**Defect etcher for 150 mm wafers**

**Who and why**
Crystal growers and test labs etch silicon carbide and gallium nitride wafers in molten potassium hydroxide (KOH), then count the pits that mark dislocations. Many still do it with tongs over an open pot. They need a stand-alone machine that dips and turns one wafer safely and repeatably.

**What it must do**
- Take one 150 mm wafer with a 57.5 mm flat, and cover it with at least 25 mm of melt
- Turn the wafer steadily at 5 to 15 rpm during the etch
- Hold the melt at any setting up to 600 °C
- Warm the wafer before it meets the melt
- Let the operator load with one gloved hand, and watch the wafer go in and come out
- Let nothing that KOH dissolves touch the melt

**Safety**
- Nobody can reach hot melt or a moving wafer
- If power fails, the wafer stays at its height
- A spill of the whole charge stays inside the machine
- Electrics to IEC 60204-1

**Site**
- Bay 1000 mm wide, 950 mm deep and 2200 mm high
- At most 220 kg, brought to its bay by two people without a forklift
- 200 V single-phase, 20 A
- House extraction by 100 mm (4 inch) duct hose; alkali drain with G1/2 connection

**Business**
- 12 machines a year
- Works cost at most 20,000 euros
- Made by a small sheet-metal and machining shop. There is no money for dies or moulds, and its large welded frames come out up to 3 mm off size.

# The design

**What the melt dictates**

Molten KOH dissolves glass, quartz and aluminium, so everything that it wets is nickel, ordered as low-carbon 201 because ordinary 200 turns brittle when hot. The vapour is the second enemy: whatever can stay out of the chamber should.

I start from the wafer. A holder 168 mm across carries it in a 151 mm pocket. The crucible is 200 mm outside and 149 mm high, in 1.9 mm sheet, so its bore is 196.2 mm and the holder has 14 mm all round. A charge of 1.6 litres stands 1,600,000 / (π/4 × 196.2²) = 53 mm deep. At the bottom of the stroke the holder is 10 mm off the crucible's floor, and the wafer lies 40 mm under the surface.

**Moving the wafer, and where the lift lives**

I could raise the furnace to a fixed wafer, but that means lifting about 30 kg of hot furnace instead of a holder that weighs little. So the wafer moves. A lift inside the chamber would make the machine lower, but would put ball screw and rail in the vapour. I stand it on the roof, and of the lift only a 19 mm stainless spindle reaches into the chamber, through a PTFE bush. This costs height: the guard's top is at 1959 mm, still inside the bay.

The screw is 12 mm with a 4 mm lead, so 300 rpm gives 20 mm/s. With 0.25 N m at that speed and 90% efficiency, the thrust is 0.25 × 2π × 0.9 / 0.004 = 350 N. A falling load could turn such a screw back: 50 N makes 50 × 0.004 / 2π = 0.03 N m. The motor therefore has a spring-applied brake of 0.4 N m. A 10 rpm gear motor on the carriage turns the spindle.

The holder hangs in a bayonet in the spindle's mouth: up 5 mm, a quarter turn, and it settles behind a ramp. Two scalloped discs on its stem shade the spindle and serve as the gloved hand's grip.

**A lid that closes round a stem**

The melt must be covered, or it glows at the walls. A lift-off lid leaves the operator holding hot metal, and a sliding one needs rails in the vapour. I choose a swinging shutter: two nickel discs 7 mm apart, on a shaft from the roof, 155 mm from the crucible's axis. Through 100° the disc's centre moves 2 × 155 × sin 50° = 238 mm. Taking off radii of 104 and 84 mm leaves 50 mm to the holder. An 11 mm slot lets the shutter close round the 7.9 mm stem, so it is shut for warming and for the etch.

The open disc decides where the furnace stands. With the furnace 46 mm left of centre, the disc clears the right wall by 33 mm. On the centre line it would run 13 mm into the wall.

**Heat within 20 A**

A coil of 13.3 ohm draws 200 / 13.3 = 15 A, which is 3 kW; controls add about 1 A. Its 24.5 m of 1.6 mm wire lies in 24 channels of a milled ceramic-fibre shell. Between fibre and crucible hangs a liner of 310 stainless. It holds about 5.2 litres, over three times the charge, so a leaking crucible does not soak the insulation. A second thermocouple beside the coil, which I expect to read about 55 °C above the melt, works a latching limiter at 720 °C. With the melt at 600 °C that leaves 65 °C.

**Clear walls and a wet floor**

The operator must see in. Polycarbonate is attacked by alkali, so the walls and doors are 10 mm clear PVC in the chlorinated, heat-resistant grade. Two doors give access, one in front for the holder and one at the side for the drip tray. Spring-shot bolts lock both, and it takes power, or a service key, to draw them. The controls allow that only with the shutter shut and the holder at rest above it, or with the melt below 60 °C.

The floor is a 304 deck with a welded kerb 10 mm high, about 643 × 531 mm inside: 3.4 litres. Two cable glands pass through it with no seal under their heads, and a spill would run past them into the cabinet, so a collar as high as the kerb is welded round each. A plugged drain serves only for cold washing, through a hose to the G1/2 outlet. A 101.6 mm stainless elbow takes the extraction hose, and a draught switch cuts the heater if the suction fails.

**Living with a frame that is 3 mm out**

The frame is welded mostly from 28.6 mm square steel tube. Aluminium profile would save the welding, but alkali eats it. Chasing the frame's error with machining would cost more than allowing for it. The deck has 11 mm holes for M5 screws under wide washers, so it floats 3 mm each way until the roof is down. The walls are routed last, to the measured posts, and sit on EPDM strips. Only the rear has roof posts; the walls prop the roof's front.

Twelve machines a year and the cost aim rule out pressed or moulded parts. Covers are laser-cut, boxes and furnace pans are folded as well; the crucible is rolled and welded from sheet instead of drawn. The lift guard is too deep for the brake to fold both sides, so one side is welded in. Lift blocks are milled from aluminium, shafts and bosses are turned, and the one motor cover is printed. Screw, rail, motors, locks, castors and switchgear are bought.

For moving, each castor is rated at 75 kg, so any three carry 225 kg. In place, four bolted legs with levelling feet take over. The main switch sits 1408 mm above the floor, within easy reach.

**Order of assembly**

Frame, castors and legs come first, then the floor and the deck, which is left finger tight. The furnace is built on the bench and lowered in, followed by liner, crucible and shutter. The walls go down as one box, then the roof, then the lift; now the deck is tightened and the furnace centred under the spindle. Control boxes, exhaust, holder and doors follow, then the pre-wired control plate and cable risers, and last the covers.

**Check against the brief**

- One 150 mm wafer: met, in a 151 mm pocket; its flat, 69 mm from the centre, rests on a finger that starts at 62 mm.
- Cover of 25 mm: met, 40 mm at the bottom of the stroke with the full charge.
- Turning at 5 to 15 rpm: met, 10 rpm.
- Melt up to 600 °C: to be tested. I estimate that even 700 °C needs about 1.1 kW to hold. The limiter must not trip on the way up.
- Warming: the lift stops 10 mm above the melt; the time needed is to be tested.
- One-handed loading: to be tried with gloves.
- View: met as far as the crucible's mouth, through clear walls and door; the shutter hides warming and etch.
- Melt contact: met, nickel only.
- Guarding: missed in two cases. With a door unlocked over hot melt, the shutter can still be pushed aside by hand, and only a buzzer warns. A spring-shot lock on the shutter's shaft must hold it shut against a hard push on the disc, unless both doors are locked or the melt is below 60 °C; the lever would bend. And the lift's guard is open to the rear and leaves gaps on both sides of the column, the wider one 25 mm, where fingers can reach the moving carriage; a sheet-metal back, cut out round the column, must close them. Locks and interlocks are to be tested on each machine.
- Power failure: the brake is to be tested on each machine.
- Spill: missed as drawn. The pan's 3.4 litres, less what the tray, feet and collars displace, are enough for 1.6, but the rubber seal under the drain plug will not stand hot melt. The plug needs a nickel cone that seals at a pin spanner's light torque, to be tested with hot melt.
- Bay: met with the doors shut, 872 × 810 × 1959 mm over anchor tabs, exhaust and guard. Missed with a door open: each swings more than 200 mm out of the bay, the front door past its front and the side door past its right side, which must be kept free. Can the buyer spare that floor?
- Mass: met by estimate, 190 kg without the charge; to be weighed.
- Moving by two people: to be tried. It rolls on its castors, but needs a jack to get onto its legs.
- Supply: met, 16 A. Duct and drain connections: met.
- IEC 60204-1: to be tested.
- Cost: not costed; parts and hours must be priced against the 20,000 euros before release. Folded and welded sheet, bought lift parts and the floating deck serve it.

The weak spots are mine. At 700 °C I estimate 86 °C on the nearest wall, and the plastic lasts at 90 °C, so the first bake-out must check this. The brief stops at 600 °C and so does the controller's set point, with the limiter to suit. The bake-out includes an open shutter: if the walls soften, the roof they prop needs steel front posts, bolted in once the deck is in place. A shutter left open sounds a buzzer after 30 s and cuts the heater after 60 s, but nothing closes it. The castors hang 80 mm off the floor once the legs are on, so the machine must be jacked up to fit them. Chocks, and blocks to follow the jack, come with it, but its safe lean has still to be worked out. Changing the coil means taking out shutter, liner and furnace top. The supply terminals ahead of the main switch stay live until the plug is drawn; they are finger-safe.

To the buyer: the model that follows doesn't have the shutter lock, the drain plug's cone and the back of the lift's guard yet. These three, the costing and the bake-out with an open shutter hold up its release; no machine is jacked up, here or on site, without chocks, blocks and a known safe lean.

design.py (build123d, millimetres) builds the pieces and their assembly, and ends with product, the parts list, where each made piece names the folder of its shop programs. Its other words: bodies: what moves as one, the first standing still; joins: how the copies of a body hold; joints: a tree, each at 0 in the pose drawn; after: joints that move first; holds_by: the pair that keeps a setting, or hand, or load; stops: copies that meet at the end of a range; couples: gears, screws, belts and cables; followers: pushed along until they touch; order: each copy with the way it comes from, and how far; show: about six seconds of the product at work; comes_out: pulls right out; carries: the load of its use; yearly: how many are made in a year; spec: the ratings, loads, sizes and flows of such a product; turn: leaves its place by turning; drives: what moves each axis; tools: tool points with their payload; unit: two parts of one bought reducer or screw; harnesses: wires and cables with their ends, holds and runs, cut to length; fills: oil, gas, sand, potting or vacuum in a vessel, not drawn. Part 1 of 9:

FILE: design.py
"""Molten KOH defect etcher for one 150 mm wafer. The service side is -y, the operator stands at +y."""
import math
from typing import NamedTuple

from build123d import *


# ---- Stock and screws
THIN, SKIN, SHEET, PAN, PLATE = 1.21, 1.52, 1.9, 2.66, 3.04  # sheet gauges; bends have an inside radius of one thickness
CLEAR = {3: 3.4, 4: 4.5, 5: 5.5, 6: 6.6, 8: 9}  # clearance holes
CBORE = {3: 6.5, 4: 8, 5: 9.5}
PITCH, RUN_OUT = {3: 0.5, 4: 0.7, 5: 0.8, 6: 1, 8: 1.25, 10: 1.5, 12: 1.75}, 3  # a blind thread's core hole goes RUN_OUT pitches deeper
SUNK_HEAD, LEAD_IN, EDGE = 2.24, 0.5, 0.3  # a countersunk head in diameters; chamfers of seats and of plain edges
CLINCH = {4: (5.4, 7.9, 2), 6: (8.7, 11, 4)}  # self-clinching nuts: hole, body and height
CLINCH_HOLE, STUD_D, STUD_L, POST_HOLE, POST_H = CLINCH[4][0], 4, 12, 7.1, 6  # self-clinching nuts, studs and standoffs M4
STUD_FLANGE = {4: (5.5, 0.8), 5: (6.5, 1)}  # weld studs ISO 13918 PT
RIVET_NUT = {4: (6, 9, 9.5, 4.5), 5: (7, 10, 10.5, 5.5)}  # countersunk rivet nuts: hole, head, length as set, and length of thread
DOWEL_D, DOWEL_L, DOWEL_DEPTH, REAM_STOCK, REAM_RUN_OUT = 4, 16, 9, 0.2, 1  # ISO 2338 m6 in reamed holes
DOWEL_SLOT = (5, 4.02)  # takes the second dowel of a pair, and lies in line with the first
CLIP_T, CLIP_W, CLIP_LEG = 1.2, 10, 8  # nylon P-clips; the screw lies CLIP_LEG beside the cable
TRIM_T, TRIM_LIP, TRIM_L = 0.8, 2, 92  # edge trim where the harness crosses a cut edge, and the length of a straight one
TIE_MOUNT, TIE_SLOT, TIE_BRIDGE = (19, 19, 4), (5, 1.5), 1  # self-adhesive mounts for light leads, the tunnel for the tie, and the bridge over it
SADDLE, SADDLE_BASE, SADDLE_SLOT = (14, 11, 7), 2, (5.5, 3)  # screwed tie saddles, which take a cable's pull
LIGHT_TIE, HEAVY_TIE = (2.5, 1), (4.8, 1.5)  # cable ties: width and thickness
LEAD_D, INSERT_R, PAIR = 5, 3.2, (0, 180)  # leads of probes, door locks and gear motor; two share a gland, each in its own hole of the seal
HEATER_CABLE_D, GLAND_SEAL = 11, (10, 11)  # where a gland's seal starts, and its length
WASHER, WIDE_WASHER = (9, 4.3, 0.8), (18, 5.5, 2)  # ISO 7089 M4 and ISO 7094 M5: outside, bore and thickness
CAP_HEAD = {3: 5.5, 4: 7, 5: 8.5, 6: 10, 8: 13}
CAP_KEY, LOW_KEY = {3: 2.5, 4: 3, 5: 4, 6: 5, 8: 6}, {3: 2, 4: 2.5, 5: 3, 6: 4}
UP, DOWN, LEFT, RIGHT, REAR, FRONT = (0, 0, 1), (0, 0, -1), (-1, 0, 0), (1, 0, 0), (0, -1, 0), (0, 1, 0)
SIDES = (-1, 1)
LOW = (Align.CENTER, Align.CENTER, Align.MIN)

# ---- Frame
WIDTH, DEPTH = 750, 650
BASE_Z, RAIL_Z, ROOF_Z = 190, 636, 1360  # underside of the frame, top of the cabinet, top of the roof
TUBE, TUBE_WALL, TUBE_R = 28.575, 3.2, 4
POST_W, ROOF_T = 69.85, 4.76
FRAME_PLAY = 3  # what the welded frame may be out; all that is fitted into it floats or clears by so much, and clears its beads
POST_X, POST_Y = (WIDTH - TUBE) / 2, (DEPTH - TUBE) / 2
CROSS_L, SIDE_L = WIDTH - 2 * TUBE, DEPTH - 2 * TUBE
CEILING_Z = ROOF_Z - ROOF_T
LOWER_Z, UPPER_Z, RING_Z = BASE_Z + TUBE / 2, RAIL_Z - TUBE / 2, CEILING_Z - TUBE / 2
CABINET_Z = (BASE_Z + RAIL_Z) / 2
TOWER_HOLES_Z, TOWER_HOLE = (1293, 1314), 8  # for a signal tower's bracket
TAB_L, TAB_W, TAB_Y, TAB_HOLE = 58, 66.675, 225, CLEAR[8]
CORNER_W, CORNER_D, CORNER_T = 145, 150, 9.53
CORNER_Z = BASE_Z - CORNER_T
CASTOR_X, CASTOR_Y, CASTOR_TURNS = 272, 215, (55, 125, 235, 305)
LEG, LEG_Z, LEG_PLATE_T, LEG_THREAD = 47.625, 40, 9.53, 12
LEG_CAP_T, LEG_FLANGE, LEG_FLANGE_IN, LEG_BOLT, LEG_BOLT_PITCH = 7.94, 52, 46, 8, 28  # the cap's flange lies inboard, under the corner plate
LEG_X, LEG_Y = (WIDTH - LEG) / 2, (DEPTH - LEG) / 2
LEG_L = CORNER_Z - LEG_Z - LEG_PLATE_T - LEG_CAP_T
FOOT_D, FOOT_H, FOOT_STUD = 54, 16, 60

# ---- Cabinet
COVER_INSET, COVER_R = 6, 4
COVER_H = RAIL_Z - BASE_Z - 2 * COVER_INSET
COVER_ROW = UPPER_Z - CABINET_Z
COVER_TOP_X, SIDE_SCREW_IN = (-208, 0, 208), 3  # the side covers' nuts stand off a post's middle, and pass the end covers' nuts inside it
NOTCH_X, NOTCH_W, NOTCH_Z, NOTCH_R = 267, 99, 580, 9
MAINS_X, MAINS_Z, GLAND_HOLE = 249, 234, 20.3
FAN_AT, DEVICE_HOLE = (-80, -110), 22.3  # on the front cover
VENT_L, VENT_W, VENT_PITCH, VENT_ROWS, VENT_RISE = 80, 5, 14, 6, 110  # in the side covers
FLOOR_W, FLOOR_D, FLOOR_SCREW_X, FLOOR_NOTCH = 684, 642, (-200, 200), 7  # its corners are notched so far from the posts
FLOOR_Z = BASE_Z + TUBE
CORD_D, CORD_X, CORD_CLIP_Y, CORD_GRIP_Y = 12, 325, (120, 0), (-115, -245)  # the cord's way over the floor, and its clips behind the gland
DECK_W, DECK_REAR, DECK_FRONT, DECK_SCREW_Y = 744, -290, 322, (-250, -80, 80, 250)
DECK_HOLE = 5 + 2 * FRAME_PLAY  # the deck floats with walls and furnace until the roof is screwed down
DECK_Z = RAIL_Z + PLATE
DECK_LAP, DECK_LAP_W = 16, 596  # it lies on the rear rail, 7 from each post
DRAIN_AT, DRAIN_D, DRAIN_H, DRAIN_THREAD, DRAIN_PITCH, DRAIN_L, DRAIN_DISH = (-165, -218), 38, 5, 20, 1.5, 10, (24, 2)
DRAIN_SEAL = (30, 1.2)  # squeezed from 1.5
SPANNER_HOLE, SPANNER_PITCH, SPANNER_DEPTH = 4, 12, 3  # for a pin spanner
DRAIN_BOSS_D, DRAIN_BOSS_H, DRAIN_TAPPED, DRAIN_BORE, DRAIN_TAIL = 28.575, 24, 12, 9, 24  # welded under the deck
HOSE_D, HOSE_BORE, HOSE_L, HOSE_CLIP_W = 19, 13, 383, 9
OUTLET_THREAD, OUTLET_PITCH, OUTLET_L, OUTLET_AF, OUTLET_H, OUTLET_HOLE = 20.955, 1.814, 36, 27, 8, 21.3  # G1/2 under the floor, for the building's alkali drain
RACE_X, RACE_W, RACE_Y, RACE_Z, RACE_LIP, RACE_TAB = 215, 110, (-175, 108), 574, 20, 24  # the two cable trays
RACE_LIP_SCREWS, RACE_TAB_SCREWS, RACE_TAB_Z = 132, 80, RACE_Z - 15
RACE_LANE, BRIDGE_Y, BRIDGE_PITCH, BRIDGE_SLOT = 25, (60, -50, -160), 10, (9, 3)  # three lanes of tie bridges in each tray's floor

# ---- Chamber
WALL, SEAL_T, SEAL_SET = 10, 3, 2.5  # the seals are squeezed from SEAL_T to SEAL_SET
CHAMBER_W, CHAMBER_REAR, CHAMBER_FRONT = 672, DECK_REAR, 270
CHAMBER_Y, SIDE_WALL_L = (CHAMBER_REAR + CHAMBER_FRONT) / 2, CHAMBER_FRONT - CHAMBER_REAR - 2 * WALL
WALL_Z0, WALL_Z1 = DECK_Z + SEAL_SET, CEILING_Z - SEAL_SET  # the walls are routed last, to the height of their frame's posts
KERB_H, KERB_GAP = 10, 1.5  # just inside the walls and seal-welded on its inner side, it makes the deck a pan of 3.4 litres
DRIP_W, DRIP_H, DRIP_NOSE, DRIP_FALL = 10, 15, 2, 5  # a strip cemented to each wall roofs the gap and drips 5 inside the kerb, which keeps seals and screws dry
KERB_W, KERB_D = CHAMBER_W - 2 * (WALL + KERB_GAP), SIDE_WALL_L - 2 * KERB_GAP
GLAND_COLLAR_D, GLAND_COLLAR_WALL = 38.1, 1.5  # as high as the kerb, it keeps a spill from the deck's glands, and lets a socket onto their hexagon
END_WALL_SCREWS, SIDE_WALL_SCREWS = (-174, 0, 174), (-200, 0, 200)
CORNER_SCREW_Z = (690, 895, 1100, 1305)
END_WALL_W = CHAMBER_W + 8  # the end walls run past the side walls, so that the corner screws stand 9 from their edge
DOOR_T, DOOR_SILL, DOOR_LAP, DOOR_HEAD, DOOR_R = WALL, 710, 21, 32, 12
FRONT_DOOR, SIDE_DOOR = (422, 1232), (396, 1198)  # the opening's width and top; seen from outside, hinges are left, latch and switch right
GROOVE_OUT, GROOVE_W, GROOVE_DEPTH = 6, 5, 3.2  # round each opening; the door shuts on the wall and squeezes its seal by 20%
DOOR_SEAL_W, DOOR_SEAL_H, DOOR_SEAL_WALL, DOOR_SEAL_BUTT = 4.5, 4, 0.5, 0.1
HINGE_L, HINGE_W, HINGE_T, KNUCKLE, HINGE_PIN, HINGE_HOLE_X, HINGE_HOLE_Y = 50, 40, 1.5, 6, 3, 12, 15
HINGE_Z = (770, 1180)
LATCH_IN, LATCH_Z, LATCH_D, LATCH_FLATS, KNOB_D, KNOB_H, KNOB_RIM, TONGUE_L, TONGUE_W = 22, 850, 10, 7, 28, 16, 9, 28, 18
TONGUE_BEVEL, TONGUE_RAMP = 1.3, 20  # depth and angle of the ramp that draws the door onto its seal
WAVE_D, WAVE_T, WAVE_GAP, SHIM_T, LATCH_BORE = 16, 0.2, 0.8, 0.5, 10.2  # the wave spring is 1.23 high when free; the shim is picked to give it this gap
LATCH_SHANK = WAVE_GAP + SHIM_T + DOOR_T + WALL
LATCH_TURN, LATCH_STOP_D, LATCH_STOP_L, LATCH_STOP_R = 90, 5, 24, 15  # two pins in the door end the tongue's quarter turn
POINTER_W, POINTER_DEPTH, POINTER_R = 1.587, 0.5, 3  # a line on the knob points along the tongue
INTERLOCK_U, INTERLOCK_RISE, INTERLOCK, INTERLOCK_HOLES = 123, 15, (46, 26, 45), 30
MAGNET, MAGNET_DROP, INTERLOCK_GRIP = (46, 13, 32), 8, 6  # the coded actuator reaches through the opening and stands 3.5 under its switch
BOLT_D, BOLT_L, BOLT_IN, BOLT_OUT, BOLT_STROKE = 6, 22, 12, 9.5, 8  # the switch's bolt, BOLT_IN from the wall, goes 6 into the actuator and locks the door
BOLT_HOLE, BOLT_RAMP, RELEASE_HOLE = 8, (7, 12), 6  # the actuator's hole and lead-in; a key reaches the switch's auxiliary release through door and wall
SIDE_CLIP_AT, WALL_CLIP_X, WALL_CLIP_Z = (215, 1275), (275, 150, 25, -100), 1335  # the side door switch's lead runs up the right wall and along the front one
INLET_L, INLET_W, INLET_Z = 200, 8, (735, 755, 775)  # air slots in the front door
EXHAUST_D, EXHAUST_WALL, EXHAUST_Z, EXHAUST_Y, EXHAUST_TOP = 101.6, 1.5, 1092, -395, 1212
EXHAUST_FLANGE, EXHAUST_GASKET, EXHAUST_BOLTS = 108, 118, 90
EXHAUST_BORE = EXHAUST_D - 2 * EXHAUST_WALL
STUB_L = CHAMBER_REAR - SEAL_SET - PLATE - EXHAUST_Y
TAP_OUT, TAP_D, TAP_L, TAP_SPIGOT, TAP_RISE, TAP_THREAD, TAP_TAPPED = 51, 12.7, 7, 8, 12, 5, 6  # the draught switch's tapping
TRAY_AT, TRAY_D, TRAY_H, TRAY_R, TRAY_T = (222, -65), 244, 32, 36, 0.6
TRAY_W = 180
PARKED_X, PARKED_TOP, PARKED_L, PARKED_D, PARKED_OFF, CLIP_Z = -244, 1085, 260, 4.8, 9, (992, 1068)  # hand probe for the melt

# ---- Furnace: heights from the casing's lower edge
AXIS_X, AXIS_Y, FURNACE_Z = -46, -15, 685
CASING_AF, CASING_H, CASING_SEAM = 372, 347, 1.5
PAN_R, PAN_LIP, PAN_SCREW = CASING_AF / 2 - THIN, 18, 10
BASE_PAN_H, HEARTH_H = PAN_LIP, 74
SEAM_SCREW, SEAM_HOLE_H = 21, (HEARTH_H - PAN_SCREW, 183)
SLOT_L, SLOT_W, SLOT_PITCH, SLOT_H = 80, 3, 11, (34, 309)
DIAGONALS = (45, 135, 225, 315)
STAND_W, STAND_R, STAND_TOE, STAND_TOP, STAND_HOLE_R, STAND_SCREW_R, STAND_SCREWS = 50, 179, 212, 148, 199, 160, 28
STAND_TIE_H = 28  # a bridge in each leg, for the tie that keeps a probe's lead off the deck
STAND_HOLE = 8  # passes the flange of a stud on the deck
STAND_H = FURNACE_Z + BASE_PAN_H - PAN - DECK_Z
STAND_XY = STAND_HOLE_R * math.cos(math.radians(45))
PILLAR_D, PILLAR_R, PILLAR_ANGLES = 9.525, 183, (22.5, 112.5, 202.5, 292.5)
PROP_R, PROP_ANGLES = 150, (0, 90, 180, 270)
FIBRE_D, FIBRE_FLOOR, HEATER_BORE, HEATER_H = 340, 50, 240, 180
HEATER_H0 = HEARTH_H + FIBRE_FLOOR
COLLAR_H0 = HEATER_H0 + HEATER_H
COLLAR_BORE, COLLAR_SPIGOT, SPIGOT_D, MOUTH_D = 220, 5, HEATER_BORE - 0.4, 240
COIL_N, COIL_R, CHANNEL_D = 24, 123.5, 10.5
WIRE_D, SPIRAL_TURNS, SPIRAL_PITCH = 1.6, 39, 4.4  # 24.5 m of NiCr 80/20: 13.3 ohm, 3 kW at 200 V, 2.4 W/cm2
COIL_L, LINK_L = SPIRAL_TURNS * SPIRAL_PITCH, 2 * COIL_R * math.sin(math.pi / COIL_N)
COIL_ANGLES = [90 + (k + 0.5) * 360 / COIL_N for k in range(COIL_N)]
TAIL_D, TAIL_L, TAIL_IN, BEAD_D, BEAD_BORE, BEAD_HOLE = 6.35, 86, 10, 9.5, 6.5, 10  # cold pins in ceramic sleeves; each end goes TAIL_IN further
SPIRAL_R = (TAIL_D + WIRE_D) / 2
PEDESTAL_D, PEDESTAL_H, PEDESTAL_GROOVE = 160, 77, (16, 12)  # the groove passes the control probe and its well
LINER_D, LINER_FLANGE, LINER_COLLAR = 216, 280, 2  # the wall stands above the flange, so that no spill runs in
LINER_SCREW_R, LINER_HOLE, LINER_RELIEF = 130, 5.5, (10, 5)  # the right screw earths the liner through a toothed washer; the flange grows in the left one's wide hole
LINER_H0 = HEATER_H0 + PEDESTAL_H + 2  # it hangs by the flange, and grows 1.5 toward the pedestal
CRUCIBLE_D, CRUCIBLE_H = 200, 149
MELT_LITRES = 1.6  # 53 deep: the wafer dips 40 under
LIP_D, EAR_ANGLE = 236, 90  # the crucible's lip roofs the gap to the liner; its two ears lie front and rear
EAR_R, EAR_BEND, EAR_L, EAR_W, EAR_CORNER, EAR_HOLE = 135, 45, 42, 40, 16, 24  # bent up outside the shutter's sweep, each takes a gloved finger or a hook
KEY_ANGLE, KEY_R, KEY_NOTCH_D = 70, 120, 12  # a lug on the liner's flange enters a notch in the lip, and keeps the ears where they belong
LUG_ANGLES, LUG_PLAY, LUG_LAND, LUG_H, LUG_TIP = (30, 150, 270), 1, 8, 30, 1.5  # three ramps on the liner's floor centre the crucible
PROBE_D, WELL_D, BOSS_D, BOSS_L, BOSS_SPIGOT, PROBE_THREAD = 3, 4, 22.225, 10, 19, 8
PROBE_WELL, PROBE_WELL_L, PROBE_WELL_R, PROBE_WELL_BORE, PROBE_WELL_MOUTH = 9.525, 25, 12, 3.2, 7  # welded under the liner's floor, on which the crucible stands
PROBE_ASIDE = COIL_R * math.sin(2 * math.pi / COIL_N)  # between the next two channels, and in line with the front doorway, through which it is drawn
CONTROL_PROBE, LIMIT_PROBE = (45, LINER_H0 - PROBE_WELL / 2, 180, PROBE_ASIDE), (135, 280, 80, 0)  # bearing, height, sheath length and offset
BLOCK_Y, BLOCK_SIZE, BLOCK_HOLES, BLOCK_ENTRY, BLOCK_ENTRY_H = 123, (64, 26, 20), 52, 5, 14  # heater terminals
LEAD_Y, LEAD_HOLE, DECK_GLAND_X, FURNACE_EARTH_Y = 60, 16, (0, 50), -40
AIR_HOLE_R, TOP_EARTH_AT, BASE_EARTH_R = 181, (179, -14), 120
CASING_EARTH_AT, BASE_EARTH_AT = (15, 38), (90, -30)  # y and height of the stud inside each casing half; x and y of its fellow on the base

# ---- Shutter
PIVOT_X, PIVOT_Y, SHUTTER_SWING = 58, 100, 100
PIVOT_AT = (PIVOT_X - AXIS_X, PIVOT_Y - AXIS_Y)
SHUTTER_D, SHIELD_D, SHUTTER_ARM = 208, 204, 40
STEM_SLOT_W, STEM_SLOT = 11, (11, -56)  # start and sweep about the pivot; it runs out at the far rim, so that the shutter closes round the holder's stem
SPACER_N, SPACER_R, SPACER_D, SPACER_H, SPACER_PIN = 12, 95, 9.525, 7, 6
TOP_Z = FURNACE_Z + CASING_H
SHIELD_Z = TOP_Z + 12.5  # set on the machine, with the disc's far edge, which sags 2.5, on a 3 gauge over the crucible's lip; the heat takes 1.5 more
SHUTTER_Z = SHIELD_Z + THIN + SPACER_H
SHAFT_D, SHAFT_TOP, SHAFT_FIT, SHUTTER_BORE = 12.7, 1535, 12.75, 12.9
SOCKET_D, SOCKET_H, CUP_D, CUP_FLOOR = 22.225, 18, 17, 2  # a shutter that slips lands on the cup
SOCKET_SPIGOT, SOCKET_FLOOR = 20, 2.5  # it is located in a hole of the furnace's top for welding
SHAFT_FOOT = TOP_Z + CUP_FLOOR + 2 * FRAME_PLAY  # the shaft hangs on the lever's hub, 10 deep in the cup
HUB_D, HUB_H, PIN_D, PIN_L, PIN_RISE = 25.4, 20, 3, 24, 5
SET_SCREW, SET_SCREW_L, SET_SCREW_RISE = 5, 8, (7, 15)  # two hold the shutter's hub at its height
SHAFT_FLAT, SHAFT_FLAT_L = 1, 26  # they bear on a flat, along which the hub moves 6 up or down
SHAFT_FLAT_Z = SHUTTER_Z + PLATE + sum(SET_SCREW_RISE) / 2 - SHAFT_FOOT
BUSH_FLANGE, BUSH_T, BUSH_BODY, BUSH_L, BUSH_PCD = 46, 8, 26, 10, 36
COLLAR_Z = ROOF_Z - BUSH_L - 0.3 - HUB_H  # under the bush, so that neither hand nor detents lift the shaft
BUSH_ANGLES = (25, 145, 265)
LEVER_D, LEVER_L, LEVER_ANGLE, LEVER_RISE, LEVER_THREAD, LEVER_END, BALL_D = 9.525, 100, 95, 12.5, 8, 10, 25
LEVER_SEAT, LEVER_IN = 9.6, 6  # silver-brazed under gas into the hub at its full section, it yields at 185 N on the knob
STOP_R, STOP_D, STOP_L, LEVER_SENSOR_R = 80, 10, 30, 42
STOP_LEAD = math.degrees(math.asin((STOP_D + LEVER_D) / 2 / STOP_R))
DETENT_R, DETENT_THREAD, DETENT_L, DETENT_BALL, DETENT_STROKE = 62, 10, 19, 6, 2  # a ball plunger in the roof before each stop pin
DETENT_BITE = 1.5  # the lever presses the ball in so far, and lies trapped behind it until 12 N push the knob
DETENT_Z = ROOF_Z + BUSH_T + LEVER_RISE - LEVER_D / 2 + DETENT_BITE - DETENT_STROKE
DETENT_LEAD = math.degrees(math.asin(math.sqrt(DETENT_BITE * (LEVER_D + DETENT_BALL - DETENT_BITE)) / DETENT_R))
SHAFT_PINS = [(z + PIN_RISE - SHAFT_FOOT, angle) for z, angle in ((COLLAR_Z, 90), (ROOF_Z + BUSH_T, LEVER_ANGLE + 90))]

# ---- Lift: from the ball screw's axis on the roof
LIFT_X, LIFT_Y, STROKE, OVERRUN = -36, -66, 250, 5
DIP, PREHEAT = 210, 157  # down from where it stands: to the stroke's end, with the spindle 6 over the shut shutter, and to 10 over the melt
LIFT_TOP = STROKE + OVERRUN - DIP
SPINDLE_AT = (AXIS_X - LIFT_X, AXIS_Y - LIFT_Y)
COLUMN_W, COLUMN_T, COLUMN_TOP, RAIL_SEAT = 69.85, 12.7, 380, -42
COLUMN_FACE, RAIL_GROOVE = RAIL_SEAT + 0.5, 16  # the rail lies against the left flank of a shallow groove
COLUMN_BACK = COLUMN_FACE - COLUMN_T
COLUMN_HOLE_X, COLUMN_HOLE_Z = 25, (120, 240, 360)
LIFT_BASE_W, LIFT_BASE_Y, LIFT_BASE_T, LIFT_BOLTS = 84, (-125, 22), 9.53, [(x, y) for x in (-30, 30) for y in (-110, -75)]
GUSSET_L, GUSSET_H, GUSSET_T = 60, 85, 6.35
PLUG_D, PLUG_OFF, PLUG_LEAN, PLUG_GRIP, PLUG_CLIP_AT = 28, 28, 37, 42, (23, 144)  # the mains plug is parked on the column
GUIDE_Z, CARRIAGE_Z, CARRIAGE_W, CARRIAGE_H, SLIDER_T, SLIDER_SUNK = 193, 288, 70, 44, 10, 5.2
NUT_BLOCK_D, NUT_BORE, CARRIAGE_BOLT_X, CARRIAGE_BOLT_Z, CARRIAGE_DOWEL_X, ARM_END = 32, 24.5, 29, 14, 20, 74
HEAD_W, HEAD_R, HEAD_Z0, HEAD_Z1, HEAD_BOLT_X, SHOULDER_Z = 56, 2, 364, 399, 18, 368
HOUSING_H, HOUSING_BORE, HOUSING_FLOOR, HOUSING_WINDOW, HOUSING_BOLTS, HOUSING_GAP = 32, 32, 5, 26, 44, 0.1
KEY_HOLE, COUPLING_ROOM, PLATE_WINDOW = (4, 10), 29, (22, 7)  # ways for a key to the coupling's screws
HOUSING_SPIGOT, MOTOR_SPIGOT = 25.95, 51.8  # in the head block's bore, and in the motor cover
MOTOR_PLATE_T, MOTOR_STEP, MOTOR_COVER_H, MOTOR_COVER_WALL = 14, 8, 112, 2
MOTOR_PLATE_Z = HEAD_Z1 + HOUSING_H
GROMMET_Y, GROMMET_HOLE = -14, 16
MOTOR_Z = MOTOR_PLATE_Z + MOTOR_PLATE_T + MOTOR_STEP
MOTOR_W, MOTOR_L, BRAKE_L, MOTOR_PILOT, MOTOR_BOLTS, MOTOR_SHAFT, MOTOR_SHAFT_L = 42, 48, 36, 22, 31, 5, 24  # NEMA 17
LIFT_COUPLING_Z = 408
FOOT_BLOCK_D, FOOT_BLOCK_TOP, FOOT_BOLT_X = 30, 38, 18
UPPER_STOP_X, LOWER_STOP_X, STOP_BOLT_L, STOP_HEAD, UPPER_STOP_TAPPED = 22, 28, 25, 3.5, 22
B6000, B608, B6001 = (10, 26, 8, 15.1), (8, 22, 7, 12.5), (12, 28, 8, 17.1)  # bore, outside, width, inner ring
BEARING_LIP, PRESS_FIT = 2, 0.02  # a housing's shoulder, which meets the outer ring only; interference of a seat
SENSOR, SENSOR_HOLES, SENSOR_Z = (30, 12, 14.5), 20, (68, 338)  # the slider passes them at 1, the shutter's lever at 1.2
SENSOR_LEAD, SENSOR_LEAD_H = 3, 5  # a sensor's own lead, and where it leaves the case
MOTOR_LEAD_D, BRAKE_LEAD_D = 5, 4.6  # the lift motor's two white leads, behind the column
BOOT_D, BOOT_L, BOOT_NECK, BOOT_WALL, BOOT_X, BOOT_Z, BOOT_CLIP_Z = 16, 70, (12, 12), 1, -32, 370, 355  # the boot over their plug pairs
SPINDLE_D, SPINDLE_END, NECK_D, NECK, SPINDLE_THREAD, SPINDLE_STUB = 19.05, 1272, 12, (13, 22), 10, 13
SPINDLE_L = ROOF_Z + CARRIAGE_Z - CARRIAGE_H / 2 - SPINDLE_END
SPINDLE_BORE, SPINDLE_SPACER, SCREW_SPACER = 20.5, (15.875, 12.1), (14.287, 10.1)  # the roof bush's bore; spacers, outside and bore
RETAINER_W, RETAINER_L, RETAINER_R, RETAINER_SCREWS = 30, 46, 14, [(0, s * 18.5) for s in SIDES]  # the spindle bearings' covers
LOOP_CLIP_Z, ARM_CLIP_Z, LOOP_SPACER = (225, 170, 70), 11, 10  # the gear motor's cable hangs in a U from two clips on spacers, at the column's edge and on the arm
STANDOFF_L, STANDOFFS = 50, [(x, SPINDLE_AT[1] + y) for x in (-29, 29) for y in (-14, 14)]
GEAR_PLATE_D, GEAR_SCREW_ANGLES = 40, (30, 150, 210, 330)
GUARD_X, GUARD_W, GUARD_REAR, GUARD_FRONT, GUARD_H = -28, 108, -95, 35, 599
BRACKET_Y, BRACKET_L, BRACKET_T, BRACKET_FOOT, BRACKET_H, BRACKET_PITCH, BRACKET_OUT, BRACKET_RISE = -30, 60, PAN, 24, 45, 36, 16, 33
GUARD_D, GUARD_SCREW_Y = GUARD_FRONT - GUARD_REAR, [BRACKET_Y - GUARD_FRONT + s * BRACKET_PITCH / 2 for s in SIDES]

# ---- Wafer holder
WAFER_D, WAFER_T, WAFER_FLAT = 150, 0.675, 57.5
HOLDER_D, POCKET_D, POCKET_LEAD, HOLDER_Z = 168, 151, 2, 1112  # wafer pocket 150
HOLDER_BORE, RUN_OFF_W, FINGER_N, FINGER_W, FINGER_R = 160, 50, 8, 4, 62  # the wafer's rim lies on fingers, and the melt runs off past its edge
LEDGE_D = 146  # a narrow ledge along each land keeps a tilted wafer's edge from slipping under it
KEEPER_T, KEEPER_TAB_R, KEEPER_TAB_W, KEEPER_PLAY = PLATE, 71, (22, 32), 0.4  # its tabs reach over the wafer's edge, and bridge the notches for back stop and bail
KEEPER_PARK, KEEPER_TURN, BAYONET = 28, 3, 4  # turned so far, it catches in a notch of each leg: shut, or parked at this height
PEG_D, PEG_L, PLUG_WELD = 3, 15, 2.5  # plug-welded and dressed flush: one lies across the stem, one is the wafer's back stop
HOOK_W, HOOK_H, HOOK_R, HOOK_WEB = 14, 11, 1.7, 1.4  # two bayonet slots in the spindle's mouth, milled to HOOK_WEB from its axis
HOOK_SEAT, HOOK_RAMP_L, HOOK_RAMP, HOOK_CREST_R = 2.5, 3.5, 40, 0.5  # the peg slides down a ramp to its seat, where the holder's weight keeps it and the drive presses it home
HOOK_LIFT, HOOK_TURN = 5, 90  # one hand lifts the holder and turns it, to hang it or take it off
PEG_RISE, PEG_ANGLE = HOOK_SEAT + PEG_D / 2, 90 - HOOK_TURN / 2
BACK_STOP_R = 78.5  # its face stands within the lead-in
BAFFLE_D, BAFFLE_RISE = 70, (18, 30)  # both lie under the shutter from the preheating height down
GRIP_N, GRIP_D, GRIP_DEPTH, GRIP_R = 6, 20, 4, 4  # hollows in their rims make them a knob for a gloved hand, 25 above the melt
BAIL_W, BAIL_T, BAIL_SPAN, BAIL_H = 20, PLATE, 158, 45
STEM_D, STEM_SOCKET, SOCKET_DEPTH, STEM_IN = 7.938, 8.2, 25, 19
BAIL_Z = HOLDER_Z + SHEET + PLATE
KEEPER_RISE = BAIL_H - 2 * BAIL_T - KEEPER_T + math.sqrt(BAIL_T ** 2 - (BAIL_T - KEEPER_PLAY) ** 2)  # until it meets the bail's bends
STEM_L = SPINDLE_END + STEM_IN - BAIL_Z - BAIL_H
PEG_Z = STEM_L - STEM_IN + PEG_RISE

# ---- Roof, boxes, ducts
ROOF_SCREW_X, ROOF_SCREW_Y = (-110, 110), (-250, 0, 250)
ROOF_SHIELD_D, ROOF_SHIELD_T, ROOF_SHIELD_PCD, ROOF_SHIELD_GAP, ROOF_SHIELD_HOLE = 380, 0.91, 300, 15, 32  # the heat shield under the roof
HANDLE_X, HANDLE_Y, HANDLE_SPAN, HANDLE_H, HANDLE_D, HANDLE_R = 218, -269, 132, 54, 18, 27
BOX_X, BOX_W, BOX_D, TALL_BOX, LOW_BOX = 257.5, 225, 540, 200, 140
BOX_Y = (DEPTH - BOX_D) / 2
BOX_SLOT, BOX_SLOT_Z = (95, 20, 6), 22  # a notch in the hood over a lip of the chassis, so that the hood lifts off the wiring
BOX_SILL = BOX_SLOT_Z - BOX_SLOT[1] / 2
CHASSIS_LIP, HOOD_SCREW_Y, HOOD_SCREW_Z, CHASSIS_SCREWS = 22, (-200, 200), 12, (140, 340)
HOOD_RISE = {TALL_BOX: (24, 0), LOW_BOX: (0, 0)}  # the tall hood's outer side stops short on a higher lip, to clear the brake's ram
HMI_AT, STOP_AT, BUTTONS_AT = (0, 130), (-70, 38), [(10, 38), (70, 38)]  # on the tall box
CONTROLLERS_AT, HEAT_BUTTON_AT, SWITCH_AT = [(-70, 78), (5, 78)], (68, 112), (68, 48)  # on the low box; the main switch is 1408 above the floor
SWITCH_BODY, SWITCH_DEPTH, SWITCH_BARREL, SWITCH_GRIP, SWITCH_PITCH = 48, 65, 14, 5, 11  # its body clips on the barrel's last SWITCH_GRIP
SWITCH_SHAFT, SWITCH_ROTOR = 14, (18, 4)
KEY_NOTCH, BARB = (3.2, 13), 0.6  # IEC 60947-5-1 hole 22; how far panel clips catch
BOX_EARTH_AT, HOOD_STRAP_AT, BOX_GLAND_AT, BOX_GLAND_HOLE = (-97, 124), (-90, -222), (82, 145), 30
DRIVER, DRIVER_FOOT, DRIVER_HOLE, DRIVERS_AT = (50, 96, 28), 3, (19, 43), [(5, -95), (60, -95)]
DRIVER_WAYS, DRIVER_PLUG, DRIVER_ENTRY_H, WAY_PITCH, WAY_DEPTH = 6, 46, 14, 3.5, 4.5  # screw terminals on drivers and board
PRESSURE_AT, PRESSURE_D, PRESSURE_H, PRESSURE_HOLE, PRESSURE_PORT = (-52, -95), 54, 40, (22, 28), 14
TALL_SADDLES = {  # x, y, and the cable's bearing
    "riser entry": (-32, -238, 92), "riser side": (-94, -110, 92), "riser end": (-95, -38, 90), "drives entry": (15, -230, 90),
    "sensors entry": (52, -238, 55), "sensors side": (97, -150, 90), "sensors end": (97, -20, 90)}
LOW_SADDLES = {  # mains on the left, signals on the right
    "mains entry": (3, -235, 105), "mains side": (-35, -100, 105), "mains end": (-60, 40, 90),
    "signals entry": (33, -235, 90), "signals side": (45, -100, 90), "signals end": (45, 40, 90)}
DUCT_X, DUCT_W, DUCT_D, DUCT_Z, DUCT_L, DUCT_WALL = 329, 28, 40, 642, 703, 1.5
DUCT_PITCH, DUCT_SLOT, DUCT_SCREWS = 20, 7, (-300, 0, 300)
DUCT_SADDLES = dict(zip(("foot", "middle", "head"), DUCT_SCREWS))  # under the screws, they bear the risers' weight
HANK_PITCH = CORD_D + 0.2  # the stowed cord's turns, where two ties gather them
HANK_AT, HANK_LEAN, GATHER_AT, GATHER_LEAN = (214, -347, 1369), 25, (138, -352, 1332), 50  # one tie hangs the hank on the right handle, one gathers it further left
HANK_CELLS = [(i, s / 2) for s in SIDES for i in range(-1, 3)[::s]] + [(-2, 0.5)]  # each turn's place in a tie: outward, and away from the machine
DUCT_COVER_DROP, DUCT_COVER_T, DUCT_GRIP = (471, 315), 1.2, 0.2  # the cover's lips press on the duct

# ---- Interface board in the tall box
BOARD_AT, BOARD_W, BOARD_D, BOARD_T, BOARD_INSET, BOARD_HOLE = (5, 72), 100, 124, 2, 6, 4.3
SIGNAL_CORES = "top bottom open shut draught start alarm step direction turn buzzer A B unlock"
SAFETY_CORES = "heat 24V 0V drives fused reset S11 S12 S21 S22"
HEATING_CORES, CONTROLLER_CORES, SWITCH_CORES = "coil hold feed pulse+ pulse- temp+ temp-", "L N", "L0 N0 L1 N1"
BOARD_TERMINALS = {  # the edge (0 is the rear, 90 the right), the place along it, and the nets of its ways
    "signal": (270, -15, SIGNAL_CORES),
    "safety": (270, 29, SAFETY_CORES),
    "draught": (0, -32, "+24V draught"),
    "stepper": (0, 0, "drives 0V step direction alarm"),
    "speed": (0, 30, "drives 0V turn"),
    "bottom": (90, -43, "+24V bottom 0V"),
    "top": (90, -29, "+24V top 0V"),
    "open": (90, -15, "+24V open 0V"),
    "shut": (90, -1, "+24V shut 0V"),
    "side door": (90, 16.5, "door1 S12 door2 S22 unlock 0V"),
    "front door": (90, 39.5, "stop1 door1 stop2 door2 unlock 0V"),
    "stop": (180, -26, "S11 stop1 S21 stop2 draught heat"),
    "touch": (180, -5, "+24V 0V A B"),
    "start": (180, 15, "+24V start"),
    "reset": (180, 30, "+24V reset"),
}

# ---- Control plate, seen from the front with u to the right
PANEL_W, PANEL_Y, PANEL_FLANGE, PANEL_SCREW_X = 600, 150, 38, (-250, 0, 250)
PANEL_Z0, PANEL_Z1 = FLOOR_Z + SHEET, RAIL_Z - TUBE
PANEL_TOP = PANEL_Z1 - 2 * FRAME_PLAY  # it passes under the rails, and three slotted cleats hold its head
CLEAT_X, CLEAT_W, CLEAT_LEG, CLEAT_T = [k * (RACE_X + RACE_LIP_SCREWS / 2) for k in (-1, 0, 1)], 20, 35, PAN
WINDOW_Z, HARNESS_WINDOW, HEATER_WINDOW = 585, (104, 20, 6), (36, 20, 6)
DIN_H, DIN_END, TERMINAL_Z, DEVICE_Z, END_STOP = 7.5, 8, 500, 337, (6, 45, 30, 20, 22)
DIN_RAILS = {"Device rail": (0, DEVICE_Z, 590), "Long terminal rail": (150, TERMINAL_Z, 290), "Short terminal rail": (-225, TERMINAL_Z, 110)}
TRUNK_W, TRUNK_D, TRUNK_PITCH, TRUNK_SLOT, TRUNK_SCREWS = 40, 60, 10, 6, (-220, 0, 220)
TRUNKS = {"Upper trunking": (0, 428, 570), "Lower trunking": (30, 246, 490)}  # middle, height and length, as for the rails
ENTRY_H, ENTRY_DEPTH, ENTRY_FUNNEL, CREEPAGE = 22, 8, 2, 2.6  # wire entries, above the rail's face; from a mouth to its clamp; between the metal of two terminals
SINK_AT, SINK_W, SINK_L, SINK_H, SINK_FINS, SINK_HOLES = (-105, 525), 80, 100, 50, 8, 92
EARTH_AT, COVER_EARTH_AT, FRAME_EARTH_Y, TOOTHED_T, LUG_END = (-278, 236), (-290, -140), 265, 0.5, (19, 0, 3.1)
PLATE_SADDLE = (-134.5, 378)  # holds the two wires that cross the device rail
SIDE_EARTH_Y, DECK_EARTH_X, HOOD_EARTH_AT = 60, 305, (-40, 50)


class Device(NamedTuple):
    """A module on a rail."""
    u: float
    z: float
    size: tuple  # width, height, depth, the nose's height and the shoulders' depth
    upper: str = ""  # its terminals from the left; a dot is a spare one
    lower: str = ""


MODULAR, POTENTIAL = (36, 85, 68, 45, 44), (35, 60, 42, 20, 34)
CONTACTOR = ((50, 85, 85, 45, 60), "14 13 2 4 21 A1a A1b", "1 3 22 A2a A2b")
DEVICES = {
    "Earth block": Device(-266, DEVICE_Z, (32, 60, 42, 20, 34), "low supply furnace tall", "stud frame cover cord"),
    "Supply block": Device(-232, DEVICE_Z, (36, 85, 48, 45, 40), "L0 N0", "L N"),
    "Leakage breaker": Device(-196, DEVICE_Z, MODULAR, "1 3", "2a 2b 4a 4b"),
    "Control breaker": Device(-160, DEVICE_Z, MODULAR, "2a 2b 4a 4b", "1 3"),
    "Contactor": Device(-102, DEVICE_Z, *CONTACTOR),
    "Second contactor": Device(-50, DEVICE_Z, *CONTACTOR),
    "Power supply": Device(10, DEVICE_Z, (55, 90, 100, 54, 85), "PE L N", "+ -"),
    "Plus block": Device(85, DEVICE_Z, POTENTIAL, ". . . . . roof", "supply A1 . 23 PLC fan"),
    "Minus block": Device(120, DEVICE_Z, POTENTIAL, ". . . . roof earth", "fan coil supply A2 . PLC"),
    "Safety relay": Device(165, DEVICE_Z, (45, 90, 110, 54, 90), "33 S34 14 13 S11 S12 S21 S22 24", "A1 A2 . 34 . 23 . ."),
    "PLC": Device(237.5, DEVICE_Z, (100, 90, 75, 54, 55), f"temp+ temp- safe . heat {SIGNAL_CORES}", ". + - common" + " ." * 15),
}
TERMINAL_SIZE = {kind: (w, 48, 42, 16, 34) for kind, w in (("Terminal", 5), ("Power terminal", 8), ("Earth terminal", 8))}
TERMINAL_ROWS = {  # each row's left end, and its terminals by kind
    -272: [("Power terminal", SWITCH_CORES), ("Earth terminal", "PE-low"), ("Terminal", CONTROLLER_CORES), ("Earth terminal", "screen-low"), ("Terminal", HEATING_CORES)],
    34: [("Power terminal", "H1"), ("Earth terminal", "PE-furnace"), ("Power terminal", "H2")],
    149: [("Terminal", SAFETY_CORES), ("Earth terminal", "PE-tall screen-tall"), ("Terminal", SIGNAL_CORES)],
}

# ---- Features that the pieces share
def at(point, way=UP):
    """The place whose z axis points along way."""
    return Plane(origin=point, z_dir=way).location


def facing(point, way):
    """The place on an upright face: z outward along way, y up."""
    return Plane(origin=point, x_dir=Vector(UP).cross(Vector(way)), z_dir=way).location


def polar(r, angle, z=0, about=(0, 0)):
    return (about[0] + r * math.cos(math.radians(angle)), about[1] + r * math.sin(math.radians(angle)), z)


def corners(w, d, z=0):
    return [(sx * w / 2, sy * d / 2, z) for sy in SIDES for sx in SIDES]


def block(xs, ys, zs, mode=Mode.ADD):
    with Locations((min(xs), min(ys), min(zs))):
        Box(*(abs(b - a) for a, b in (xs, ys, zs)), align=(Align.MIN,) * 3, mode=mode)


def boss(places, d, length, way=UP, mode=Mode.ADD):
    with Locations(*[at(p, way) for p in places]):
        Cylinder(d / 2, length, align=LOW, mode=mode)


def drill(places, d, depth, way=UP):
    boss(places, d, depth, way, Mode.SUBTRACT)


def tap(places, m, depth, way=UP):
    """A blind thread, and its core hole beyond it."""
    drill(places, m, depth, way)
    drill(places, m - PITCH[m], depth + RUN_OUT * PITCH[m], way)


def seat(place, d, depth, way=UP):
    """A bored seat with a lead-in."""
    drill([place], d, depth, way)
    with Locations(at(place, way)):
        Cone(d / 2 + LEAD_IN, d / 2, LEAD_IN, align=LOW, mode=Mode.SUBTRACT)


def dowel_holes(places, way):
    """Reamed, with the pilot hole a little deeper."""
    drill(places, DOWEL_D, DOWEL_DEPTH, way)
    drill(places, DOWEL_D - REAM_STOCK, DOWEL_DEPTH + REAM_RUN_OUT, way)


def dowel_slot(place, way):
    """In an upright face: its flanks keep the piece from turning, and its length takes up the scatter of the dowels' pitch."""
    with BuildSketch(Plane(facing(place, way))) as mouth:
        SlotOverall(*DOWEL_SLOT)
    extrude(mouth.sketch, amount=DOWEL_DEPTH, dir=way, mode=Mode.SUBTRACT)


def counterbore(places, m, depth, sunk, way=DOWN):
    drill(places, CLEAR[m], depth, way)
    drill(places, CBORE[m], sunk, way)


def countersink(places, m, depth):
    with Locations(*places):
        CounterSinkHole(CLEAR[m] / 2, SUNK_HEAD * m / 2, depth, 90)


def rivet_nut_holes(places, m, way):
    """In a frame tube's wall; way points out of it."""
    hole, head, _, _ = RIVET_NUT[m]
    with Locations(*[at(p, way) for p in places]):
        CounterSinkHole(hole / 2, head / 2, TUBE_WALL, 90)


def hexagon(af, z, height, mode=Mode.ADD):
    with BuildSketch(Plane.XY.offset(z)) as flats:
        RegularPolygon(af / 2, 6, major_radius=False)
    extrude(flats.sketch, amount=height, mode=mode)


def turn(profile):
    """Revolves corners (r, z) about z."""
    with BuildSketch(Plane.XZ) as half:
        Polygon(*profile, align=None)
    revolve(half.sketch, Axis.Z)


def threaded_end(d, pitch, tip, shoulder, relief):
    """Corners (r, z) of a thread from its chamfered tip to the relief at its shoulder."""
    way, root = math.copysign(1, shoulder - tip), d / 2 - 0.8 * pitch
    return [(root, tip), (d / 2, tip + way * 0.8 * pitch), (d / 2, shoulder - way * relief), (root, shoulder - way * relief), (root, shoulder)]


def plate(w, d, t, r=0, middle=(0, 0), mode=Mode.ADD):
    with BuildSketch() as outline:
        with Locations(middle):
            RectangleRounded(w, d, r) if r else Rectangle(w, d)
    extrude(outline.sketch, amount=t, mode=mode)


def slots(places, length, width, depth, plane=Plane.XY, angle=0):
    with BuildSketch(plane) as cuts:
        with Locations(*places):
            SlotOverall(length, width, rotation=angle)
    extrude(cuts.sketch, amount=depth, mode=Mode.SUBTRACT)


def box_tube(length, w=TUBE, h=TUBE, plane=Plane.YZ):
    """A hollow section whose middle lies on the origin."""
    with BuildSketch(plane) as section:
        RectangleRounded(w, h, TUBE_R)
        RectangleRounded(w - 2 * TUBE_WALL, h - 2 * TUBE_WALL, TUBE_R - TUBE_WALL, mode=Mode.SUBTRACT)
    extrude(section.sketch, amount=length / 2, both=True)


def folded(line, t, plane):
    """The section of a bent sheet whose middle runs through the corners of line."""
    points = [Vector(p) for p in line]
    normals = [Vector(UP).cross(b - a).normalized() for a, b in zip(points, points[1:])]
    mitres = [normals[0], *((m + n) / (1 + m.dot(n)) for m, n in zip(normals, normals[1:])), normals[-1]]
    faces = {side: [p + m * (side * t / 2) for p, m in zip(points, mitres)] for side in SIDES}
    with BuildSketch(plane) as section:
        Polygon(*faces[-1], *faces[1][::-1], align=None)
        for k in range(1, len(points) - 1):
            for side in SIDES:
                inside = side * normals[k - 1].cross(normals[k]).Z > 0
                fillet(section.vertices().sort_by_distance(faces[side][k])[0], t if inside else 2 * t)
    return section.sketch


def flange(edge, out, up, width, height, t, ears=0):
    """A square bend and its leg; edge is the middle of the flat's edge on its outer face, and ears widen the leg to close a corner."""
    plane = Plane(origin=edge, x_dir=out, z_dir=Vector(out).cross(Vector(up)))
    with BuildSketch(plane) as bend:
        with Locations((0, 2 * t)):
            Circle(2 * t)
            Circle(t, mode=Mode.SUBTRACT)
        Rectangle(2 * t, 2 * t, align=(Align.MIN, Align.MIN), mode=Mode.INTERSECT)
    extrude(bend.sketch, amount=width / 2, both=True)
    with Locations(plane.location * Pos(t, 2 * t, 0)):
        Box(t, height - 2 * t, width + 2 * ears, align=(Align.MIN, Align.MIN, Align.CENTER))


def sleeve(outside, bore, height, edge=EDGE):
    """A turned ring with chamfered edges."""
    with BuildPart() as p:
        Cylinder(outside / 2, height, align=LOW)
        Hole(bore / 2)
        chamfer(p.edges().filter_by(GeomType.CIRCLE), edge)
    return p.part


def ring(outside, bore, height):
    with BuildPart() as p:
        Cylinder(outside / 2, height, align=LOW)
        if bore:
            Hole(bore / 2)
    return p.part


O = [(0, 0, 0)]

# ---- Hole patterns that two pieces share
LEG_BOLTS = [(x - LEG_FLANGE_IN, y - LEG_FLANGE_IN) for x, y, _ in corners(LEG_BOLT_PITCH, LEG_BOLT_PITCH)[:3]]  # from the frame's corner
END_COVER_SCREWS = [(s * POST_X, k * COVER_ROW) for s in SIDES for k in (-1, 0, 1)] + [(x, COVER_ROW) for x in COVER_TOP_X] + [(0, -COVER_ROW)]
SIDE_COVER_SCREWS = [(s * (POST_Y - SIDE_SCREW_IN), k * COVER_ROW) for s in SIDES for k in (-1, 0, 1)] + [(0, s * COVER_ROW) for s in SIDES]
FLOOR_SCREWS = [(x, s * POST_Y) for s in SIDES for x in FLOOR_SCREW_X]
VENTS = [(s * (VENT_L + VENT_PITCH) / 2, VENT_RISE + k * VENT_PITCH) for s in SIDES for k in range(VENT_ROWS)]
DECK_SCREWS = [(s * POST_X, y) for s in SIDES for y in DECK_SCREW_Y]
WALL_SCREWS = [(x, y) for y in (CHAMBER_REAR + WALL / 2, CHAMBER_FRONT - WALL / 2) for x in END_WALL_SCREWS]
WALL_SCREWS += [(s * (CHAMBER_W - WALL) / 2, CHAMBER_Y + y) for s in SIDES for y in SIDE_WALL_SCREWS]
CORNER_SCREWS = [(s * (CHAMBER_W - WALL) / 2, z, WALL) for s in SIDES for z in CORNER_SCREW_Z]
ROOF_SCREWS = [(x, s * POST_Y) for s in SIDES for x in ROOF_SCREW_X] + [(s * POST_X, y) for s in SIDES for y in ROOF_SCREW_Y]
STAND_BOLTS = [polar(STAND_HOLE_R, a, about=(AXIS_X, AXIS_Y))[:2] for a in DIAGONALS]
STAND_TOP_SCREWS = [Rot(0, 0, a) * Pos(STAND_SCREW_R, s * STAND_SCREWS / 2) for a in DIAGONALS for s in SIDES]
DECK_GLANDS = [(AXIS_X + x, AXIS_Y + LEAD_Y) for x in DECK_GLAND_X]
PANEL_SCREWS = [(x, AXIS_Y + STAND_XY) for x in PANEL_SCREW_X]
PILLARS, PROPS = [polar(PILLAR_R, a) for a in PILLAR_ANGLES], [polar(PROP_R, a) for a in PROP_ANGLES]
TAILS = [polar(COIL_R, COIL_ANGLES[k]) for k in (0, -1)]
LINER_SCREWS, BLOCK_SCREWS = [(s * LINER_SCREW_R, 0) for s in SIDES], [(s * BLOCK_HOLES / 2, BLOCK_Y) for s in SIDES]
SPACERS = [polar(SPACER_R, (k + 0.5) * 360 / SPACER_N) for k in range(SPACER_N)]
BUSH_SCREWS = [polar(BUSH_PCD / 2, a, about=c)[:2] for c in ((AXIS_X, AXIS_Y), (PIVOT_X, PIVOT_Y)) for a in BUSH_ANGLES]
SHIELD_SCREWS = [polar(ROOF_SHIELD_PCD / 2, a) for a in PROP_ANGLES]
STOP_PINS = [polar(STOP_R, a, about=(PIVOT_X, PIVOT_Y))[:2] for a in (LEVER_ANGLE - STOP_LEAD, LEVER_ANGLE + SHUTTER_SWING + STOP_LEAD)]
DETENTS = [polar(DETENT_R, a, about=(PIVOT_X, PIVOT_Y))[:2] for a in (LEVER_ANGLE + DETENT_LEAD, LEVER_ANGLE + SHUTTER_SWING - DETENT_LEAD)]
LEVER_SENSORS = [Pos(polar(LEVER_SENSOR_R, a, about=(PIVOT_X, PIVOT_Y))) * Rot(0, 0, a + 90) for a in (LEVER_ANGLE, LEVER_ANGLE + SHUTTER_SWING)]  # shut, open
SENSOR_SCREWS = [Pos(s * SENSOR_HOLES / 2, 0) for s in SIDES]
HANDLE_SCREWS = [(s * HANDLE_X + k * HANDLE_SPAN / 2, HANDLE_Y) for s in SIDES for k in SIDES]
BOX_SCREWS = [(s * BOX_X + x, BOX_Y + y) for s in SIDES for x, y, _ in corners(*CHASSIS_SCREWS)]
BRACKET_SCREWS = [(GUARD_X + s * (GUARD_W / 2 + BRACKET_OUT), BRACKET_Y + k * BRACKET_PITCH / 2) for s in SIDES for k in SIDES]
DRIVER_SCREWS = [(x + s * dx, y + s * dy) for (x, y), (dx, dy) in zip((*DRIVERS_AT, PRESSURE_AT), (DRIVER_HOLE, DRIVER_HOLE, PRESSURE_HOLE)) for s in SIDES]
BOARD_HOLES = corners(BOARD_W - 2 * BOARD_INSET, BOARD_D - 2 * BOARD_INSET)
BOARD_SCREWS = [(BOARD_AT[0] + x, BOARD_AT[1] + y) for x, y, _ in BOARD_HOLES]
ROOF_GLAND = (BOX_GLAND_AT[0] - BOX_X, BOX_GLAND_AT[1] + BOX_Y)
RAIL_HOLES = {name: [k * (length / 2 - DIN_END) for k in ((-1, 0, 1) if length > 200 else SIDES)] for name, (_, _, length) in DIN_RAILS.items()}
RAIL_SCREWS = [(u + hole, z) for name, (u, z, _) in DIN_RAILS.items() for hole in RAIL_HOLES[name]]
TRUNKING_SCREWS = [(u + hole, z) for u, z, _ in TRUNKS.values() for hole in TRUNK_SCREWS]
RACE_SCREW_X, RACE_TAB_X = ([s * RACE_X + k * apart / 2 for s in SIDES for k in SIDES] for apart in (RACE_LIP_SCREWS, RACE_TAB_SCREWS))
CLEAT_SCREWS, TAB_SCREWS = [(x, WINDOW_Z) for x in CLEAT_X], [(x, RACE_TAB_Z) for x in RACE_TAB_X]
CLEAT_REACH = PANEL_Y - SHEET - AXIS_Y - STAND_XY
SINK_SCREWS = [(SINK_AT[0] + s * SINK_HOLES / 2, SINK_AT[1]) for s in SIDES]
PLATE_NUTS = [*RAIL_SCREWS, *TRUNKING_SCREWS, *SINK_SCREWS, PLATE_SADDLE]
CORD_CLIPS = [Pos(CORD_X, y) * Rot(0, 0, 180) for y in CORD_CLIP_Y] + [Pos(MAINS_X, y) for y in CORD_GRIP_Y]
CORD_SCREWS = [clip * Pos(CORD_D / 2 + CLIP_LEG, 0) for clip in CORD_CLIPS]
LOOP_STUD, BOOT_STUD = LEAD_D / 2 + CLIP_LEG, BOOT_D / 2 + CLIP_LEG
TALL_POSTS = DRIVER_SCREWS + BOARD_SCREWS + [saddle[:2] for saddle in TALL_SADDLES.values()]
LOW_POSTS = [saddle[:2] for saddle in LOW_SADDLES.values()]
SWITCH_WAYS = [(k - 1.5) * SWITCH_PITCH for k in range(4)]


def terminal_row(u):
    """The terminals of the row that starts at u, each with its kind and name."""
    for kind, names in TERMINAL_ROWS[u]:
        for name in names.split():
            yield kind, name, Device(u + TERMINAL_SIZE[kind][0] / 2, TERMINAL_Z, TERMINAL_SIZE[kind], "field", "panel")
            u += TERMINAL_SIZE[kind][0]


def entries(device):
    """Name, place across the device, side (1 is the top) and bore of each of its wire entries."""
    for side, names in ((1, device.upper.split()), (-1, device.lower.split())):
        for k, name in enumerate(names):
            pitch = (device.size[0] - 5) / len(names)
            yield name, (k - (len(names) - 1) / 2) * pitch, side, min(device.size[0] // len(names) - 2, 5)


def ways(count):
    """The places of so many screw terminals in a row."""
    return [(k - (count - 1) / 2) * WAY_PITCH for k in range(count)]


def board_terminal(name):
    """The middle of a terminal block's pins on the board; the wires come from its -y."""
    edge, along, _ = BOARD_TERMINALS[name]
    return Rot(0, 0, edge) * Pos(along, BOARD_INSET - (BOARD_W if edge % 180 else BOARD_D) / 2)


def casing_screws(height, seam, r):
    """Places round the furnace, z outward: one on each slanted face, and a pair at each seam."""
    places = [(a, 0) for a in DIAGONALS] + [(a, s * SEAM_SCREW) for a in (90, 270) for s in SIDES if seam]
    return [Rot(0, 0, a) * at((r, u, height - PAN_SCREW), RIGHT) for a, u in places]


def on_probe(probe, r, floor=0):
    """The point of a probe's line that lies r along its bearing, with its height taken from floor."""
    bearing, height, _, aside = probe
    return polar(r, bearing, height - floor, about=polar(aside, bearing + 90))


def hinge_u(door):
    return -door[0] / 2 - DOOR_LAP - 1


def hinge_screws(door, leaf):
    """leaf: 1 on the wall, -1 on the door."""
    return [(hinge_u(door) - leaf * HINGE_HOLE_X, z + s * HINGE_HOLE_Y) for z in HINGE_Z for s in SIDES]


def latch_at(door):
    return (door[0] / 2 - LATCH_IN, LATCH_Z)
